Subject: Bare frame for 8-inch FPV quadcopters

Hello,

We supply airframe kits to firms that build FPV quadcopters. They need more lift than a 7-inch craft gives, so please design us a bare frame for 8-inch (203.2 mm) propellers, without motors or electronics. We expect to take 2,000 a year.

Each motor pulls 20 N at full throttle. Battery and load weigh 2.2 kg together and press on the top of the frame; the whole craft weighs about 2.7 kg. In flight no motor may rise more than 3 mm against the hub at full thrust. The bare frame may weigh 230 g and must fit a tray of 320 x 320 x 50 mm. Seen from above, keep 15 mm between the propeller discs and the body.

Our customers fit these parts:
- motors up to 35 mm across, with four M3 screws on a 16 to 19 mm circle and a 6.5 mm shaft clip underneath
- flight boards on 30.5 x 30.5 or 20 x 20 mm, M3, stacked up to 22 mm high
- a video transmitter on 30.5 x 30.5 mm (M3) or 20 x 20 mm (M2)
- a camera 19 mm wide with a 14 mm lens and an M2 screw at each side, tilted by hand from 0 to 40 degrees
- an antenna on a 1/4-36 SMA bulkhead, at least 30 mm behind the body.

The craft flies outdoors, vibrates, and lands hard in wet grass. After a crash, whatever broke under one motor must be replaceable with hand tools while the boards stay in place.

The first frames go to our customers' benches for fitting electronics. They won't fly, but the boards will run live with bare joints close to the frame.

Your workshop machines metal and sheet, moulds plastics and rubber, bends, welds and prints, and has suppliers for castings, cut rubber and standard hardware, so we leave the means to you.

Kind regards

The designer's answer:

**What the thrust and the battery ask of the frame**

The craft weighs 2.7 kg, of which 2.2 kg sits on the deck. At full throttle the deck carries that share of the thrust: 4 x 20 N x 2.2 / 2.7 = 65 N. Each arm carries 20 N upward at its motor. The hub must hold the resulting moment and still let one arm go without disturbing the boards.

Two release stages follow from the brief. Bench frames need an insulating sheet; flying frames need a stiff one. I keep one set of outlines and thicknesses for both.

**Choices that the limits settle**

| Choice | Taken | Alternative, and why it loses |
|---|---|---|
| Motor diagonal | 363 mm, true X | 355 mm: the propeller discs come within 13.7 mm of the tail corners; 15 is asked |
| Hub | four arms between two plates | one-piece cross: the board screws pass through it, so one broken arm means removing the boards |
| Arm thickness | 5 mm | 4 mm: even in carbon-epoxy the motor rises 3.8 mm; 3 is allowed |
| Arm material | laminate sheet | aluminium: 60 cm³ of arms x 1.3 g/cm³ more = 78 g, which puts the kit with metal screws and posts near 270 g |
| Post length | 25 mm | 20 mm is too low for a 22 mm stack; 35 mm puts the battery pad's top at 53 mm |

At 363 mm the motors stand on a square of 256.7 mm. Neighbouring discs clear each other by 256.7 - 203.2 = 53.5 mm, and the tail corners by 17.4 mm.

**Arms that bend but come out singly**

The outer bolt lies 47.5 mm from the middle, so thrust bends the arm there with 20 N x 134 mm = 2.7 N m. The arm is 17.3 mm wide at that point, less a 3.2 mm hole: 2,680 / (14.1 x 5² / 6) = 46 MPa. This is the highest nominal bending stress in the arm.

The shank is 13 mm wide and free for 129 mm beyond the plates. Its stiffness decides the sheet: rise = 20 x 129³ / (3 E x 135 mm⁴).

- Carbon-epoxy, 55 GPa: 1.9 mm.
- Phenolic laminate, about 8 GPa: 13 mm.

The parts list is for the bench frames and calls for phenolic laminate. It insulates, and it bears about 120 MPa for a short time. It isn't for flight. Flying frames take the carbon-epoxy sheet named beside it, in the same thicknesses. Carbon conducts, so their leads and joints must then be covered.

An outer bolt with a nut and an inner screw into a post hold each arm. They lie 16.7 mm apart along the arm. Even if they alone held the arm, the inner one would see 2,680 / 16.7 = 160 N and the outer one 20 N more. A steel nut tightened to 0.8 N m clamps with about 0.8 / (0.2 x 0.003) = 1.3 kN.

On the bench frames the screws, nuts and four centre posts are nylon. In metal they would stand bare beside live joints, where a short can burn someone or start a fire. Nylon isn't for flight either: the outer bolt's 180 N would put 180 / 5 = 36 MPa on it, and the 0.1 N m that suits it clamps with only 0.1 / (0.2 x 0.003) = 170 N. Flying frames take steel and brass. The nylon is white, so a bench frame is easy to tell.

The roots butt against each other with 0.2 mm of play. A 3.4 mm fork, open toward the middle, straddles the board screws, so an arm slides straight out once its own two screws are gone. The inner screws lie off the arms' centre lines, but one flat piece turned over serves as its own neighbour.

The motor pad has four radial slots for circles of 16 to 19 mm and a 7.5 mm centre hole. The tip reaches 23 mm past the motor axis, 5.5 mm beyond a 35 mm motor, so it takes a blow along the arm before the motor's body does.

**Three plates and the bays between them**

The bottom plate is only a cross under the roots. The middle plate runs from nose to tail, 161 mm, and is the floor for camera, boards and video transmitter. Eight posts carry the top plate. All three plates are 2 mm thick.

The top plate is weakest beside its openings, where two rails of 7.75 mm remain. With 65 N spread over 134 mm, the 60 mm span between the centre posts sees at most 0.485 x 60² / 8 = 218 N mm, or 218 / (15.5 x 2² / 6) = 21 MPa.

A 2 mm rubber pad lifts the battery 0.35 mm above the 1.65 mm screw heads.

**Soft mounts on hexagonal posts**

Camera and antenna sit at the two ends, so their mounts are TPU and give in a crash. They push over posts that are there anyway. The post's corners measure 5.43 mm, and two 5.2 mm lands in each sleeve grip them at any angle of the flats. The sleeves are 25.2 mm tall: the plates squeeze them by 0.2 mm and then bear on the brass.

The cheeks' faces stand 19 mm apart. Camera tilt is the frame's only movement, and the friction of two M2 screws holds it. At 40 degrees a 14 mm lens passes through the notch in the deck with about 0.6 mm to spare.

The antenna hole lies 34 mm behind the middle plate, between two walls tied by a cross.

**How each piece is made**

| Piece | Count | Material | Process, and what it asks |
|---|---|---|---|
| Arm | 4 | phenolic laminate, 5 mm | drilled and routed; inside corners suit a 2 mm cutter |
| Bottom, middle and top plate | 1 each | phenolic laminate, 2 mm | the same |
| Battery pad | 1 | EPDM rubber, 2 mm | die cut in one stroke; flat, with rounded corners |
| Camera cheek | 2 | TPU | injection moulded; 0.75° draft from half height, a slide for the camera face; the relief in the bore must strip off its pin |
| Antenna bracket | 1 | TPU | injection moulded; 0.75° draft, all holes along the draw; each sleeve's lower land must strip off its core pin |

Routing needs no tool per outline, which suits 2,000 frames. The mounts come to 6,000 mouldings a year, enough to plan on tools.

Bought parts for a bench frame are four nylon M3 x 25 posts for the centre and four brass ones for the ends, and in nylon eight M3 x 14 and twelve M3 x 8 button screws and four M3 nuts. An arm bolt passes 9 mm of sheet and a 2.4 mm nut and stands 2.6 mm out. A flying frame takes eight brass posts, the same screws in steel and four steel flange nuts, 3.7 mm high.

**Leads**

Motor leads run along the arms. The battery lead drops through the rear deck opening, 19.5 x 28 mm. Cable ties pass through four slots in the rear floor. The antenna lead runs between the bracket's walls.

**Assembly and a change of arm**

1. Lay the bottom plate flat and set the four arms on it; each also rests on its own tip.
2. Add the middle plate, drop in the outer bolts, lift the hub and fit the nuts.
3. Screw the posts on from below.
4. Push on the cheeks and the bracket.
5. Screw down the top plate and stick on the pad.

On flying frames all screws get removable thread locker against vibration; the nylon ones go in dry, at 0.1 N m. To change an arm, free its motor leads, then remove its outer bolt and its inner screw.

**Check against the brief**

| Target | Verdict |
|---|---|
| 2,000 a year | processes chosen for it; not costed |
| 20 N a motor | not for the bench frame's nylon bolts, which clamp with 170 N against a pull of up to 180 N; with steel ones to be tested: 46 MPa calculated in the arm, hub plates not worked out for the arms' moment, which must be done before release |
| Motor rise 3 mm | missed in phenolic laminate, 13 mm; 1.9 mm calculated in carbon-epoxy for the shank alone; the give of root and hub is to be worked out, and the whole to be tested |
| 2.2 kg, 65 N on the deck | to be tested: top plate 21 MPa, middle plate estimated at 40 MPa from the posts' load alone |
| 230 g | met, about 163 g as modelled; about 200 g in carbon-epoxy with metal screws, nuts and posts |
| 320 x 320 x 50 mm | met, 290.4 x 290.4 x 44.3 mm |
| 15 mm to the discs | met, 17.4 mm |
| Motor and board patterns | met: M3 slots for 16 to 19 mm circles and a 7.5 mm hole for the 6.5 mm clip; M3 holes at 30.5 and 20 mm for the boards, M3 at 30.5 and M2 at 20 mm for the transmitter |
| 22 mm stack | met, 25 mm clear |
| Camera, 0 to 40° | width met; the lens clears the deck by 0.6 mm at rest; its play in the soft cheeks, the depth of the camera body and the hold of the tilt are to be tested |
| Antenna 30 mm behind | met, 34 mm; the SMA bulkhead has only 0.03 mm of play in its soft hole, so that fit is to be tested |
| Repair with boards in place | met in layout, two screws an arm; the pull past tightened board screws is to be tested |
| Live boards on the bench | met: arms, plates, centre posts, screws and nuts insulate, and the four brass end posts stand inside the TPU sleeves |
| Wet grass, hard landings, vibration | to be tested |

Weak spots that stay open:
- If the eight posts share the 65 N alike, the rear pair brings 16.3 N, 41.8 mm behind the transmitter's front holes. The middle plate has 25.3 mm of net width there: 16.3 x 41.8 / (25.3 x 2² / 6) = 40 MPa. That is close to the 50 MPa that phenolic laminate bears as a lasting load. But full throttle comes only in flight, on carbon-epoxy specified for at least 500 MPa; the arms' moment has still to be added.
- The cheek's wall between post and camera is only 0.6 mm at its ends. If it tears in the landing tests, the front posts must move outward.
- The grip of the soft sleeves is still to be measured; if they slip, their lands must be made narrower than 5.2 mm.

design.py (build123d, millimetres) builds the pieces and their assembly, and ends with product, the parts list, where each made piece names the folder of its shop programs. Its other words: bodies: what moves as one, the first standing still; joins: how the copies of a body hold; joints: a tree, each at 0 in the pose drawn; order: each copy with the way it comes from, and how far; carries: the load of its use; yearly: how many are made in a year; spec: the ratings, loads, sizes and flows of such a product; tools: tool points with their payload.

FILE: design.py
"""Carbon frame of an 8-inch FPV quadcopter: a true X, sold without motors or electronics. The nose points to -y."""
from math import acos, cos, degrees, radians, sin, sqrt, tan

from build123d import *


# Sheets and levels
PLATE_T = 2
ARM_T = 5
POST_H = 25
PAD_T = 2
ROOT_SCREW_L = 14  # all eight at the arm roots: 2.6 stands out of each nut, 5 goes into each centre post
Z_BOTTOM = ROOT_SCREW_L - ARM_T - 2 * PLATE_T  # the frame stands on the ends of its four arm bolts
Z_ARM = Z_BOTTOM + PLATE_T
Z_MIDDLE = Z_ARM + ARM_T
Z_FLOOR = Z_MIDDLE + PLATE_T
Z_TOP = Z_FLOOR + POST_H
Z_DECK = Z_TOP + PLATE_T

# Holes
M3_HOLE = 3.2
M2_HOLE = 2.2
LEAD_IN = 0.3  # chamfer of a screw hole; none where a standoff or nut seats
INSIDE_R = 1.3  # smallest inside corner, a little over the radius of the 2 mm cutter

# Places of the screws, for the side x > 0
ARM_ANGLE = 45
BOLT_R = 47.5  # outer arm bolt, along the arm
CENTRE_POST = (13.5, 30)
FRONT_POST = (13, -66.5)
REAR_POST = (11.5, 82.5)
STACK_LARGE = 30.5  # flight controller and video transmitter pattern 30.5 x 30.5, M3
STACK_SMALL = 20  # pattern 20 x 20: M3 in the centre bay, M2 in the rear bay
SIDE_HOLE_X = 16

# Centre cross, shared by the arm roots and both lower plates
END_WAIST_R = 59  # curve between the two front or the two rear arms
SIDE_WAIST_R = 30.5  # curve between a front and a rear arm
LOBE_END = 52.5  # along the arm
LOBE_R = 1
SLOT_L = 32
BOTTOM_SLOT_W = 8.5
MIDDLE_SLOT_W = 12
SLOT_R = 2

# Arm; "along" runs from the middle of the frame to the tip, "across" toward the nose or tail
MOTOR_DIAGONAL = 363
MOTOR_R = MOTOR_DIAGONAL / 2
SHANK_HALF = 6.5
SHOULDER_HALF = 8  # the shank is wider on its outer side near the root
SHOULDER_FROM, SHOULDER_TO = 66, 84
SHOULDER_R = 100
SEAM = 0.2  # play between neighbouring roots
ROOT_CUT = 9  # along the arm: the roots leave the middle open
FORK_W, FORK_LEAD_IN = 3.4, 0.4  # the root is forked round the board screws, so an arm draws out with the boards in place
MOTOR_CIRCLES = (16, 19)  # motor bolt circles, 4 x M3
SHAFT_HOLE = 7.5
FLARE_FROM, FLARE_R = -17.5, 25  # from the motor axis
EAR_BACK, EAR_AT, EAR_HALF, EAR_R = -6.3, 7.3, 11.1, 4  # corners of the pad round the motor screws
PAD_WAIST_HALF, PAD_WAIST_R = 8.2, 7
TIP_AT, TIP_R = 24.7, 2  # sharp corner of the tip, and its rounding
WINDOW_FROM, WINDOW_TO, WINDOW_HALF = 10.8, 19.8, 5.3  # triangular window in the tip

# Middle plate
NOSE_HALF, NOSE_Y, NOSE_EAR_R = 17.5, -71.5, 4.5
NOSE_NOTCH_Y, NOSE_NOTCH_R = -62, 8.5
TAIL_HALF, TAIL_Y, TAIL_EAR_R = 18, 89.5, 7
TAIL_NOTCH_Y, TAIL_NOTCH_R = 84.5, 6
REAR_BAY_Y = 56
BAY_LOBE_R, BAY_LOBE_BLEND = 4.2, 3
TIE_SLOT_L, TIE_SLOT_W = 14, 3.6
TIE_SLOT_AT = (4.3, 9)  # from the middle of the rear bay

# Top plate and battery pad
DECK_TAIL_Y, DECK_EAR_R = 88, 5.5
DECK_NOSE_NOTCH_Y, DECK_NOSE_NOTCH_R = -60.5, 7.5
DECK_TAIL_NOTCH_Y, DECK_TAIL_NOTCH_R = 76.5, 5
OPENING_W, OPENING_POINT, OPENING_R = 19.5, 5.5, 6  # six-sided, with a rounded point at each end
OPENINGS = [(-44, 22), (-14.5, 22), (15, 22), (51, 30)]  # y of the middle, length over the points
PAD_HALF = 18.5
PAD_FROM, PAD_TO, PAD_R = -59, 75, 2
PAD_NOTCH_X, PAD_NOTCH_MOUTH, PAD_NOTCH_FLOOR, PAD_NOTCH_R = 10, 12.5, 4, 2

# Standoffs: hexagons, M3 female at both ends
POST_AF = 4.7  # brass, inside the sleeves of the soft mounts
CENTRE_POST_AF = 5.5  # nylon, bare beside the live boards
POST_THREAD = 8

# Sleeves of the soft mounts: round inside, so they push over a post however its flats stand
GRIP_D, GRIP_L = 5.2, 2.5  # a land at each end grips the post's corners, which are 5.43 across
RELIEF_D = 5.5  # clear of the corners between the lands, so that fingers can push it on
SLEEVE_LEAD_IN = 0.3
SLEEVE_H = POST_H + 0.2  # the plates squeeze the sleeves and then bear on the standoffs
DRAFT = 0.75  # degrees

# Camera cheek; sizes at half its height
CAMERA_W = 19  # micro FPV camera, one M2 screw at each side
CHEEK_SLEEVE_D = 8.2
CHEEK_T, CHEEK_L, CHEEK_R = 3, 15.5, 1
CAMERA_PIVOT = 9  # behind the post: tilted up 40 degrees, the lens lies in the deck's notch

# Antenna bracket; y from the rear posts, z from the rear floor, widths at the floor
BRACKET_SLEEVE_D = 9.8
BRACKET_HALF, BRACKET_TIP_HALF, BRACKET_WALL = 9.1, 8.2, 2.4  # the walls close in toward the tip
BRACKET_FOOT, BRACKET_RISE = 3.5, 26.5  # where the lower edge leaves the floor, and its angle
BRACKET_L, BRACKET_BOW, BRACKET_TIP_R = 51.5, 1.2, 2.5
BRACKET_SHOULDER = 6  # the upper edge starts to rise behind the top plate's ears
ROOF_Y, ROOF_Z, ROOF_FALL, ROOF_T = 32, 30.3, 14, 2.5  # ridge of the roof, and its angle
ROOF_EDGE_R = 0.5
LIP_AT, LIP_LEAN = 1, 3  # the roof's front face, along the roof, and its angle from upright
SMA_HOLE, SMA_AT = 6.8, 9.5  # clears an SMA bulkhead, 1/4-36, square to the roof; the hole stands upright
BRACE_AT, BRACE_ANGLE, BRACE_W, BRACE_T = 23.5, 45, 2, 2.4  # along the lower edge
BRACE_BLEND, BRACE_CORNER_R = 5, 0.8  # where the cross runs into the walls, and inside its two triangles

# Bought screws and nuts
M3 = 3
DECK_SCREW_L = 8  # 6 in its standoff
HEAD_D, HEAD_H, HEAD_RIM, HEAD_TOP_D = 5.7, 1.65, 0.25, 2.6  # ISO 7380 M3
KEY_AF, KEY_DEPTH = 2, 1.1
NUT_AF, NUT_H = 5.5, 2.4

UP = (Align.CENTER, Align.CENTER, Align.MIN)
C45 = cos(radians(ARM_ANGLE))


def on_arm(along, across=0.0):
    """A point of the arm that lies between +x and +y, in the frame's x and y."""
    return ((along - across) * C45, (along + across) * C45)


def both_sides(x, y):
    return [(x, y), (-x, y)]


def four_corners(x, y):
    return [(x, y), (-x, y), (-x, -y), (x, -y)]


def square(side, y=0.0):
    return [(a, b + y) for a, b in four_corners(side / 2, side / 2)]


BOLTS = four_corners(*on_arm(BOLT_R))
CENTRE_POSTS = four_corners(*CENTRE_POST)
END_POSTS = both_sides(*FRONT_POST) + both_sides(*REAR_POST)
STACK_HOLES = square(STACK_LARGE) + square(STACK_SMALL) + both_sides(SIDE_HOLE_X, 0)
ARM_SCREWS = [(BOLT_R, 0), ((CENTRE_POST[1] + CENTRE_POST[0]) * C45, (CENTRE_POST[1] - CENTRE_POST[0]) * C45)]  # along, across
REAR_BAY_LARGE, REAR_BAY_SMALL = square(STACK_LARGE, REAR_BAY_Y), square(STACK_SMALL, REAR_BAY_Y)
TIE_SLOTS = [(x, y + REAR_BAY_Y) for x, y in four_corners(*TIE_SLOT_AT)]
MOTOR_SLOT_R = sum(MOTOR_CIRCLES) / 4
END_WAIST_Y = (END_WAIST_R + SHANK_HALF) / C45  # centres of the waist curves
SIDE_WAIST_X = (SIDE_WAIST_R + SHOULDER_HALF) / C45
CHEEK_FACE = CAMERA_W / 2 - FRONT_POST[0]  # from the post's axis
BRACKET_POSTS = both_sides(REAR_POST[0], 0)
BRACKET_H = ROOF_Z + ROOF_T  # room for the whole bracket
UNDERSIDE = Plane((0, BRACKET_FOOT, 0), x_dir=(1, 0, 0), z_dir=Vector(0, 0, 1).rotate(Axis.X, BRACKET_RISE))
ROOF = Plane((0, ROOF_Y, ROOF_Z), x_dir=(1, 0, 0), z_dir=Vector(0, 0, 1).rotate(Axis.X, -ROOF_FALL))
LIP = Plane(ROOF.from_local_coords((0, LIP_AT)), x_dir=(1, 0, 0), z_dir=Vector(0, 1, 0).rotate(Axis.X, -LIP_LEAN))


def rounded(corners):
    """A face from corners (x, y, radius)."""
    with BuildSketch() as face:
        with BuildLine():
            FilletPolyline([c[:2] for c in corners], radius=[c[2] for c in corners], close=True)
        make_face()
    return face.sketch


def near(vertices, points):
    """The vertex nearest to each point."""
    return [vertices.sort_by_distance((*p, 0))[0] for p in points]


def screw_holes(points, thickness):
    """M3 clearance holes with a lead-in, down from the top face of the piece being built."""
    with BuildPart() as holes:
        with Locations(*points):
            Cylinder(M3_HOLE / 2, thickness, align=UP)
            with Locations((0, 0, thickness - LEAD_IN)):
                Cone(M3_HOLE / 2, M3_HOLE / 2 + LEAD_IN, LEAD_IN, align=UP)
    return holes.part


def cross_sketch():
    """The X with curved waists and four square-ended lobes."""
    crotch, far = SHOULDER_HALF / C45, 2 * LOBE_END
    flanks = [(crotch, 0, SIDE_WAIST_R), (crotch + far, -far, 0), (crotch + far, far, 0)]
    with BuildSketch() as cross:
        Rectangle(2 * LOBE_END, 2 * LOBE_END, rotation=ARM_ANGLE)
        with Locations((0, END_WAIST_Y), (0, -END_WAIST_Y)):
            Circle(END_WAIST_R, mode=Mode.SUBTRACT)
        for side in (1, -1):
            add(rounded([(side * x, y, r) for x, y, r in flanks]), mode=Mode.SUBTRACT)
        fillet([v for v in cross.vertices() if Vector(v).length > LOBE_END], LOBE_R)
    return cross.sketch


def end_sketch(half, end_y, ear_r, notch_y, notch_r):
    """A plate from the middle of the frame to one end: two round ears with a round notch between them."""
    way = 1 if end_y > 0 else -1
    notch, ear = Vector(0, notch_y + way * notch_r), Vector(half - ear_r, end_y - way * ear_r)
    span = ear - notch
    lean = degrees(acos((ear_r + notch_r) / span.length))  # a straight flank touches both ear and notch
    normal = span.normalized().rotate(Axis.Z, -way * lean)
    on_notch, on_ear = notch + normal * notch_r, ear - normal * ear_r
    with BuildSketch() as end:
        with BuildLine():
            Polyline((0, notch_y), (0, 0), (half, 0), (half, ear.Y))
            ThreePointArc((half, ear.Y), (ear.X, end_y), on_ear)
            Line(on_ear, on_notch)
            RadiusArc(on_notch, (0, notch_y), way * notch_r)
        make_face()
        mirror(about=Plane.YZ)
    return end.sketch


def opening_corners(y, length):
    """A six-sided opening of the deck and the pad."""
    w, end = OPENING_W / 2, length / 2
    half = [(w, OPENING_POINT - end), (w, end - OPENING_POINT), (0, end)]
    return [(side * a, y + side * b, OPENING_R) for side in (1, -1) for a, b in half]


def pad_corners():
    """The battery pad, notched round the four centre screws."""
    side = [(PAD_HALF, PAD_FROM, PAD_R)]
    for y in (-CENTRE_POST[1], CENTRE_POST[1]):
        side += [(PAD_HALF, y - PAD_NOTCH_MOUTH / 2, PAD_R), (PAD_NOTCH_X, y - PAD_NOTCH_FLOOR / 2, PAD_NOTCH_R),
                 (PAD_NOTCH_X, y + PAD_NOTCH_FLOOR / 2, PAD_NOTCH_R), (PAD_HALF, y + PAD_NOTCH_MOUTH / 2, PAD_R)]
    side += [(PAD_HALF, PAD_TO, PAD_R)]
    return side + [(-x, y, r) for x, y, r in reversed(side)]


def post_bores(points):
    """Round bores for the standoffs: from each end a lead-in, a gripping land and a ramp to the relief."""
    land_end = SLEEVE_LEAD_IN + GRIP_L
    lower = [(GRIP_D / 2 + SLEEVE_LEAD_IN, 0), (GRIP_D / 2, SLEEVE_LEAD_IN), (GRIP_D / 2, land_end), (RELIEF_D / 2, land_end + SLEEVE_LEAD_IN)]
    with BuildPart() as bore:
        with BuildSketch(Plane.XZ):
            Polygon((0, 0), *lower, *[(r, SLEEVE_H - z) for r, z in reversed(lower)], (0, SLEEVE_H), align=None)
        revolve(axis=Axis.Z)
    with BuildPart() as bores:
        with Locations(*points):
            add(bore.part)
    return bores.part


def between_walls():
    """The plan of the room between the bracket's walls."""
    with BuildSketch() as plan:
        Polygon(*reversed(both_sides(BRACKET_HALF - BRACKET_WALL, 0)), *both_sides(BRACKET_TIP_HALF - BRACKET_WALL, BRACKET_L), align=None)
    return plan.sketch


def brace_sketch():
    """The bracket's cross, blended into a rail that lies within each wall."""
    rail = BRACKET_HALF - BRACKET_WALL
    with BuildSketch() as brace:
        for angle in (BRACE_ANGLE, -BRACE_ANGLE):
            Rectangle(BRACE_W, BRACKET_L, rotation=angle)
        Rectangle(2 * rail, BRACKET_L, mode=Mode.INTERSECT)
        with Locations(*both_sides(rail + BRACKET_WALL / 2, 0)):
            Rectangle(BRACKET_WALL, BRACKET_L)
        fillet(near(brace.vertices(), four_corners(rail, rail + BRACE_W)), BRACE_BLEND)
        fillet([v for wire in brace.face().inner_wires() for v in wire.vertices()], BRACE_CORNER_R)
    return brace.sketch


def under_roof():
    """The bracket's room for the antenna socket, open downward, with the socket's hole."""
    with BuildPart() as room:
        extrude(between_walls(), amount=BRACKET_H, taper=DRAFT)
        split(bisect_by=LIP)
        split(bisect_by=ROOF.offset(-ROOF_T), keep=Keep.BOTTOM)
        with Locations(ROOF.from_local_coords((0, SMA_AT))):
            Cylinder(SMA_HOLE / 2, 4 * ROOF_T)
    return room.part


def make_arm():
    """Lies along +x from the middle of the frame. Turned over, it is its own neighbour."""
    to_arm = Rot(0, 0, -ARM_ANGLE)
    pad = [(MOTOR_R + FLARE_FROM, SHANK_HALF, FLARE_R), (MOTOR_R + EAR_BACK, EAR_HALF, EAR_R),
           (MOTOR_R, PAD_WAIST_HALF, PAD_WAIST_R), (MOTOR_R + EAR_AT, EAR_HALF, EAR_R)]
    butt = SEAM / 2 / C45
    end_waist, side_waist = END_WAIST_Y * C45, SIDE_WAIST_X * C45  # along the arm, where the waists run into its edges
    with BuildPart() as arm:
        with BuildSketch() as outline:
            add(rounded([(ROOT_CUT, butt - ROOT_CUT, 0), (side_waist, butt - side_waist, 0), (side_waist, -SHOULDER_HALF, 0),
                         (SHOULDER_FROM, -SHOULDER_HALF, SHOULDER_R), (SHOULDER_TO, -SHANK_HALF, SHOULDER_R),
                         *[(u, -v, r) for u, v, r in pad], (MOTOR_R + TIP_AT, 0, TIP_R), *reversed(pad),
                         (end_waist, SHANK_HALF, 0), (end_waist, end_waist - butt, 0), (ROOT_CUT, ROOT_CUT - butt, 0)]))
            # the edges of the root follow the waists of the plates
            with Locations((end_waist, end_waist)):
                Circle(END_WAIST_R, mode=Mode.SUBTRACT)
            with Locations((side_waist, -side_waist)):
                Circle(SIDE_WAIST_R, mode=Mode.SUBTRACT)
            # the root leaves the centre slot free
            with Locations(to_arm):
                RectangleRounded(BOTTOM_SLOT_W, SLOT_L, SLOT_R, mode=Mode.SUBTRACT)
            # the fork for both board patterns and the notch at the side hole open toward the middle
            for along, across in ((STACK_LARGE / 2 / C45, 0), (SIDE_HOLE_X * C45, -SIDE_HOLE_X * C45)):
                SlotCenterPoint((0, across), (along, across), FORK_W, mode=Mode.SUBTRACT)
            chamfer(near(outline.vertices(), [(ROOT_CUT, FORK_W / 2), (ROOT_CUT, -FORK_W / 2)]), FORK_LEAD_IN)
            # motor seat and crash tip
            with Locations((MOTOR_R, 0)):
                with PolarLocations(MOTOR_SLOT_R, 4, start_angle=45):
                    SlotCenterToCenter((MOTOR_CIRCLES[1] - MOTOR_CIRCLES[0]) / 2, M3_HOLE, mode=Mode.SUBTRACT)
                Circle(SHAFT_HOLE / 2, mode=Mode.SUBTRACT)
                add(rounded([(WINDOW_FROM, -WINDOW_HALF, INSIDE_R), (WINDOW_TO, 0, INSIDE_R), (WINDOW_FROM, WINDOW_HALF, INSIDE_R)]), mode=Mode.SUBTRACT)
        extrude(amount=ARM_T)
        add(screw_holes(ARM_SCREWS, ARM_T), mode=Mode.SUBTRACT)
    return arm.part


def make_bottom_plate():
    """Fitted with its chamfered face down, where the root screws enter."""
    with BuildPart() as plate:
        with BuildSketch():
            add(cross_sketch())
            RectangleRounded(BOTTOM_SLOT_W, SLOT_L, SLOT_R, mode=Mode.SUBTRACT)
        extrude(amount=PLATE_T)
        with Locations(*STACK_HOLES, *BOLTS):
            Hole(M3_HOLE / 2)
        add(screw_holes(CENTRE_POSTS, PLATE_T), mode=Mode.SUBTRACT)
    return plate.part


def make_middle_plate():
    """The floor of all three bays: camera, boards and video transmitter."""
    with BuildPart() as plate:
        with BuildSketch() as outline:
            add(cross_sketch())
            add(end_sketch(NOSE_HALF, NOSE_Y, NOSE_EAR_R, NOSE_NOTCH_Y, NOSE_NOTCH_R))
            add(end_sketch(TAIL_HALF, TAIL_Y, TAIL_EAR_R, TAIL_NOTCH_Y, TAIL_NOTCH_R))
            with Locations(*REAR_BAY_LARGE):
                Circle(BAY_LOBE_R)
            with Locations((0, REAR_BAY_Y - STACK_LARGE / 2)):  # the front pair of lobes runs into the cross
                Rectangle(STACK_LARGE + 2 * BAY_LOBE_R, 2 * BAY_LOBE_R, align=(Align.CENTER, Align.MAX))
            blends = [(x, y + BAY_LOBE_R) for x, y in REAR_BAY_LARGE] + [(x, y - BAY_LOBE_R) for x, y in REAR_BAY_LARGE[:2]]
            fillet(near(outline.vertices(), blends), BAY_LOBE_BLEND)
            waist = END_WAIST_Y - sqrt(END_WAIST_R**2 - TAIL_HALF**2)
            fillet(near(outline.vertices(), four_corners(TAIL_HALF, waist)), INSIDE_R)
            RectangleRounded(MIDDLE_SLOT_W, SLOT_L, SLOT_R, mode=Mode.SUBTRACT)
            with Locations(*TIE_SLOTS):
                RectangleRounded(TIE_SLOT_W, TIE_SLOT_L, INSIDE_R, mode=Mode.SUBTRACT)
        extrude(amount=PLATE_T)
        with Locations(*STACK_HOLES, *REAR_BAY_LARGE, *CENTRE_POSTS, *END_POSTS):
            Hole(M3_HOLE / 2)
        with Locations(*REAR_BAY_SMALL):
            Hole(M2_HOLE / 2)
        add(screw_holes(BOLTS, PLATE_T), mode=Mode.SUBTRACT)
    return plate.part


def make_top_plate():
    with BuildPart() as plate:
        with BuildSketch():
            add(end_sketch(NOSE_HALF, NOSE_Y, NOSE_EAR_R, DECK_NOSE_NOTCH_Y, DECK_NOSE_NOTCH_R))
            add(end_sketch(NOSE_HALF, DECK_TAIL_Y, DECK_EAR_R, DECK_TAIL_NOTCH_Y, DECK_TAIL_NOTCH_R))
            for opening in OPENINGS:
                add(rounded(opening_corners(*opening)), mode=Mode.SUBTRACT)
        extrude(amount=PLATE_T)
        add(screw_holes(CENTRE_POSTS + END_POSTS, PLATE_T), mode=Mode.SUBTRACT)
    return plate.part


def make_battery_pad():
    with BuildPart() as pad:
        with BuildSketch():
            add(rounded(pad_corners()))
            for opening in OPENINGS:
                add(rounded(opening_corners(*opening)), mode=Mode.SUBTRACT)
        extrude(amount=PAD_T)
    return pad.part


def make_camera_cheek():
    """Stands on the axis of the post at x > 0. Turned upside down, it fits the other post."""
    middle = Plane.XY.offset(SLEEVE_H / 2)
    with BuildPart() as cheek:
        with BuildSketch(middle) as plan:
            with Locations((CHEEK_FACE + CHEEK_T, 0)):
                Rectangle(2 * CHEEK_T, CHEEK_L, align=(Align.MAX, Align.MIN))
            fillet(plan.vertices().group_by(Axis.Y)[-1], CHEEK_R)
            Circle(CHEEK_SLEEVE_D / 2)
        extrude(amount=SLEEVE_H / 2, taper=DRAFT)
        mirror(about=middle)
        split(bisect_by=Plane.YZ.offset(CHEEK_FACE))  # the camera slides in from the front, past the sleeve
        add(post_bores([(0, 0)]), mode=Mode.SUBTRACT)
        with Locations(Plane.YZ * Pos(CAMERA_PIVOT, SLEEVE_H / 2)):
            Hole(M2_HOLE / 2)
    return cheek.part


def make_antenna_bracket():
    """Two walls rise from the rear posts to a roof that takes the antenna; a cross ties their lower edges."""
    tip = both_sides(BRACKET_TIP_HALF, BRACKET_L - BRACKET_BOW)
    beyond = BRACKET_L + BRACKET_BOW
    with BuildPart() as room:  # between the walls and ahead of the roof, less the cross
        extrude(between_walls(), amount=BRACKET_H, taper=-DRAFT)
        split(bisect_by=LIP, keep=Keep.BOTTOM)
        with BuildSketch(UNDERSIDE):
            with Locations((0, BRACE_AT)):
                add(brace_sketch())
        extrude(amount=BRACE_T, dir=(0, 0, 1), both=True, mode=Mode.SUBTRACT)
    with BuildPart() as bracket:
        with BuildSketch() as plan:
            with BuildLine():
                Polyline(tip[1], (-BRACKET_HALF, 0), (BRACKET_HALF, 0), tip[0])
                ThreePointArc(tip[0], (0, BRACKET_L), tip[1])
            make_face()
            fillet(near(plan.vertices(), tip), BRACKET_TIP_R)
        extrude(amount=BRACKET_H, taper=DRAFT)
        with BuildSketch(Plane.YZ):
            Polygon((0, 0), (beyond, 0), (beyond, ROOF_Z - (beyond - ROOF_Y) * tan(radians(ROOF_FALL))), (ROOF_Y, ROOF_Z),
                    (BRACKET_SHOULDER, SLEEVE_H), (0, SLEEVE_H), align=None)
        extrude(amount=2 * BRACKET_HALF, both=True, mode=Mode.INTERSECT)
        slopes = bracket.faces().sort_by(Axis.Z)[-2:].edges()
        fillet(slopes.filter_by(Axis.X, reverse=True), ROOF_EDGE_R)
        add(room.part, mode=Mode.SUBTRACT)
        add(under_roof(), mode=Mode.SUBTRACT)
        with BuildSketch():
            with Locations(*BRACKET_POSTS):
                Circle(BRACKET_SLEEVE_D / 2)
        extrude(amount=SLEEVE_H, taper=DRAFT)
        split(bisect_by=UNDERSIDE)
        add(post_bores(BRACKET_POSTS), mode=Mode.SUBTRACT)
    return bracket.part


def hexagon_post(across_flats):
    with BuildPart() as post:
        Cylinder(0.59 * across_flats, POST_H, align=UP)
        chamfer(post.edges().filter_by(GeomType.CIRCLE), 0.08 * across_flats)
        with BuildSketch():
            RegularPolygon(across_flats / 2, 6, major_radius=False, rotation=30)
        extrude(amount=POST_H, mode=Mode.INTERSECT)
        with Locations((0, 0, 0), (0, 0, POST_H - POST_THREAD)):
            Cylinder(M3 / 2, POST_THREAD, align=UP, mode=Mode.SUBTRACT)
    return post.part


def make_standoff():
    return hexagon_post(POST_AF)


def make_centre_post():
    return hexagon_post(CENTRE_POST_AF)


def button_screw(length):
    """ISO 7380 M3: the head bears on z = 0, the shank points down."""
    with BuildPart() as screw:
        with BuildSketch(Plane.XZ):
            with BuildLine():
                Polyline((HEAD_TOP_D / 2, HEAD_H), (0, HEAD_H), (0, -length), (M3 / 2 - LEAD_IN, -length), (M3 / 2, LEAD_IN - length),
                         (M3 / 2, 0), (HEAD_D / 2, 0), (HEAD_D / 2, HEAD_RIM))
                RadiusArc((HEAD_D / 2, HEAD_RIM), (HEAD_TOP_D / 2, HEAD_H), -M3)
            make_face()
        revolve(axis=Axis.Z)
        with BuildSketch(Plane.XY.offset(HEAD_H)):
            RegularPolygon(KEY_AF / 2, 6, major_radius=False)
        extrude(amount=-KEY_DEPTH, mode=Mode.SUBTRACT)
    return screw.part


def make_arm_bolt():
    return button_screw(ROOT_SCREW_L)


def make_root_screw():
    return button_screw(ROOT_SCREW_L)


def make_deck_screw():
    return button_screw(DECK_SCREW_L)


def make_arm_nut():
    with BuildPart() as nut:
        with BuildSketch():
            RegularPolygon(NUT_AF / 2, 6, major_radius=False)
        extrude(amount=NUT_H)
        Cone(0.475 * NUT_AF + NUT_H * tan(radians(60)), 0.475 * NUT_AF, NUT_H, align=UP, mode=Mode.INTERSECT)
        Hole(M3 / 2)
        Cone(0.55 * M3, 0.5 * M3, 0.05 * M3, align=UP, mode=Mode.SUBTRACT)
    return nut.part


if __name__ == "__main__":
    arm, cheek, standoff, centre_post = make_arm(), make_camera_cheek(), make_standoff(), make_centre_post()
    arm_bolt, root_screw, deck_screw, nut = make_arm_bolt(), make_root_screw(), make_deck_screw(), make_arm_nut()
    over = Rot(180, 0, 0)
    assembly = Compound(children=[
        Location((0, 0, Z_ARM)) * over * make_bottom_plate(),  # Bottom plate-1
        Location((0, 0, Z_ARM), (0, 0, ARM_ANGLE)) * arm,  # Arm-1
        Location((0, 0, Z_MIDDLE), (0, 0, 180 - ARM_ANGLE)) * over * arm,  # Arm-2
        Location((0, 0, Z_ARM), (0, 0, 180 + ARM_ANGLE)) * arm,  # Arm-3
        Location((0, 0, Z_MIDDLE), (0, 0, -ARM_ANGLE)) * over * arm,  # Arm-4
        Location((0, 0, Z_MIDDLE)) * make_middle_plate(),  # Middle plate-1
        *[Location((x, y, Z_FLOOR)) * arm_bolt for x, y in BOLTS],  # Arm bolt
        *[Location((x, y, Z_BOTTOM)) * over * nut for x, y in BOLTS],  # Arm nut
        *[Location((x, y, Z_BOTTOM)) * over * root_screw for x, y in CENTRE_POSTS],  # Root screw
        *[Location((x, y, Z_FLOOR)) * centre_post for x, y in CENTRE_POSTS],  # Centre post
        *[Location((x, y, Z_FLOOR)) * standoff for x, y in END_POSTS],  # Standoff
        *[Location((x, y, Z_MIDDLE)) * over * deck_screw for x, y in END_POSTS],  # Deck screw
        Location((*FRONT_POST, Z_FLOOR)) * cheek,  # Camera cheek-1
        Location((-FRONT_POST[0], FRONT_POST[1], Z_FLOOR + SLEEVE_H), (0, 180, 0)) * cheek,  # Camera cheek-2
        Location((0, REAR_POST[1], Z_FLOOR)) * make_antenna_bracket(),  # Antenna bracket-1
        Location((0, 0, Z_TOP)) * make_top_plate(),  # Top plate-1
        *[Location((x, y, Z_DECK)) * deck_screw for x, y in CENTRE_POSTS + END_POSTS],  # Deck screw
        Location((0, 0, Z_DECK)) * make_battery_pad(),  # Battery pad-1
    ])


def copies(name, first, last):
    return [f"{name}-{n}" for n in range(first, last + 1)]


def female_m3(z0, z1):
    return {"male": False, "d": M3, "pitch": 0.5, "from": [0, 0, z0], "to": [0, 0, z1]}


# Arms and plates are sized for this sheet: 55 GPa and 500 MPa in bending, or more. An arm then rises 2 mm under full thrust.
CARBON_SHEET = "T300 carbon-epoxy, 3K twill faces, 0/90 plies, matte"
LAMINATE = "phenolic laminate"
MOUNT_RUBBER = "TPU"
PAD_RUBBER = "rubber EPDM"
# Bench frames only. Flying frames take steel screws in the same sizes, smooth steel M3 flange nuts and eight brass standoffs.
BENCH_PLASTIC = "nylon"
BENCH_WHITE = "white plastic"
CARBON_BLACK = "#262628 plastic"
THRUST = 20
PAYLOAD_KG = 2.2
DECK_LOAD = 65  # N, the payload's share of all four motors' thrust
FROM_ABOVE, FROM_BELOW = [0, 0, 1], [0, 0, -1]

product = {
    "name": "8-inch FPV drone carbon frame",
    "yearly": 2000,
    "pieces": {
        "Arm": {"folder": "arm", "material": LAMINATE, "finish": CARBON_BLACK},
        "Bottom plate": {"folder": "bottom_plate", "material": LAMINATE, "finish": CARBON_BLACK},
        "Middle plate": {"folder": "middle_plate", "material": LAMINATE, "finish": CARBON_BLACK},
        "Top plate": {"folder": "top_plate", "material": LAMINATE, "finish": CARBON_BLACK},
        "Battery pad": {"folder": "battery_pad", "material": PAD_RUBBER, "finish": "black rubber"},
        "Camera cheek": {"folder": "camera_cheek", "material": MOUNT_RUBBER, "finish": "black plastic"},
        "Antenna bracket": {"folder": "antenna_bracket", "material": MOUNT_RUBBER, "finish": "black plastic"},
        "Standoff": {"bought": "hexagon standoff M3 x 25, female-female, 4.7 across flats, brass", "material": "brass", "finish": "brass", "grams": 3.3,
                     "threads": [female_m3(0, POST_THREAD), female_m3(POST_H, POST_H - POST_THREAD)]},
        "Centre post": {"bought": "hexagon standoff M3 x 25, female-female, 5.5 across flats, nylon", "material": BENCH_PLASTIC, "finish": BENCH_WHITE, "grams": 0.6,
                        "threads": [female_m3(0, POST_THREAD), female_m3(POST_H, POST_H - POST_THREAD)]},
        "Arm bolt": {"bought": f"ISO7380 M3x{ROOT_SCREW_L}", "material": BENCH_PLASTIC, "finish": BENCH_WHITE},
        "Root screw": {"bought": f"ISO7380 M3x{ROOT_SCREW_L}", "material": BENCH_PLASTIC, "finish": BENCH_WHITE},
        "Deck screw": {"bought": f"ISO7380 M3x{DECK_SCREW_L}", "material": BENCH_PLASTIC, "finish": BENCH_WHITE},
        "Arm nut": {"bought": "hexagon nut M3, 5.5 across flats, 2.4 high, nylon", "material": BENCH_PLASTIC, "finish": BENCH_WHITE, "grams": 0.05,
                       "threads": [female_m3(0, NUT_H)]},
    },
    "bodies": {"frame": ["Bottom plate-1"]},
    "joins": [["Battery pad-1", "Top plate-1", "glue"],  # the pad is self-adhesive
              ["Camera cheek-1", "Standoff-1", "press"], ["Camera cheek-2", "Standoff-2", "press"],
              ["Antenna bracket-1", "Standoff-3", "press"], ["Antenna bracket-1", "Standoff-4", "press"]],
    "joints": [],  # the frame is rigid: motors, camera, boards and leads are the buyer's
    "order": [
        # the plate lies flat on the bench, so each arm rests on its lobe and on its own tip, and butts against its neighbours
        {"put": ["Bottom plate-1"]},
        *[{"put": [name], "from": FROM_ABOVE, "travel": 10} for name in copies("Arm", 1, 4)],
        {"put": ["Middle plate-1"], "from": FROM_ABOVE, "travel": 10},
        # the bolts drop in as pilots through all three layers; the hub is then gripped and lifted for the nuts
        {"put": copies("Arm bolt", 1, 4), "from": FROM_ABOVE, "travel": 20},
        *[{"put": [name], "from": FROM_BELOW, "travel": 10} for name in copies("Arm nut", 1, 4)],
        # each post is held by its flats while its screw is driven into it
        *[step for post, screw in zip(copies("Centre post", 1, 4) + copies("Standoff", 1, 4), copies("Root screw", 1, 4) + copies("Deck screw", 1, 4))
          for step in ({"put": [post], "from": FROM_ABOVE, "travel": 10}, {"put": [screw], "from": FROM_BELOW, "travel": 20})],
        {"put": copies("Camera cheek", 1, 2), "from": FROM_ABOVE, "travel": 30},
        {"put": ["Antenna bracket-1"], "from": FROM_ABOVE, "travel": 30},
        {"put": ["Top plate-1"], "from": FROM_ABOVE, "travel": 40},
        {"put": copies("Deck screw", 5, 12), "from": FROM_ABOVE, "travel": 50},
        {"put": ["Battery pad-1"], "from": FROM_ABOVE, "travel": 60},
    ],
    "tools": [{"on": "Battery pad-1", "at": [0, 0, Z_DECK + PAD_T], "payload_kg": PAYLOAD_KG}],
    "carries": [{"on": ["Battery pad-1"], "newtons": DECK_LOAD}],
    "spec": {
        "grams": 163,
        "size": [289.21, 289.21, None],
        "mates": [["Arm-1", f"PCD {MOTOR_CIRCLES[1]}"], ["Middle plate-1", f"holes {STACK_LARGE}"], ["Middle plate-1", f"holes {STACK_SMALL}"]],
        "loads": [{"on": name, "newtons": THRUST, "way": [0, 0, 1], "at": [x, y, Z_MIDDLE]}
                  for name, (x, y) in zip(copies("Arm", 1, 4), four_corners(*on_arm(MOTOR_R)))],
    },
}
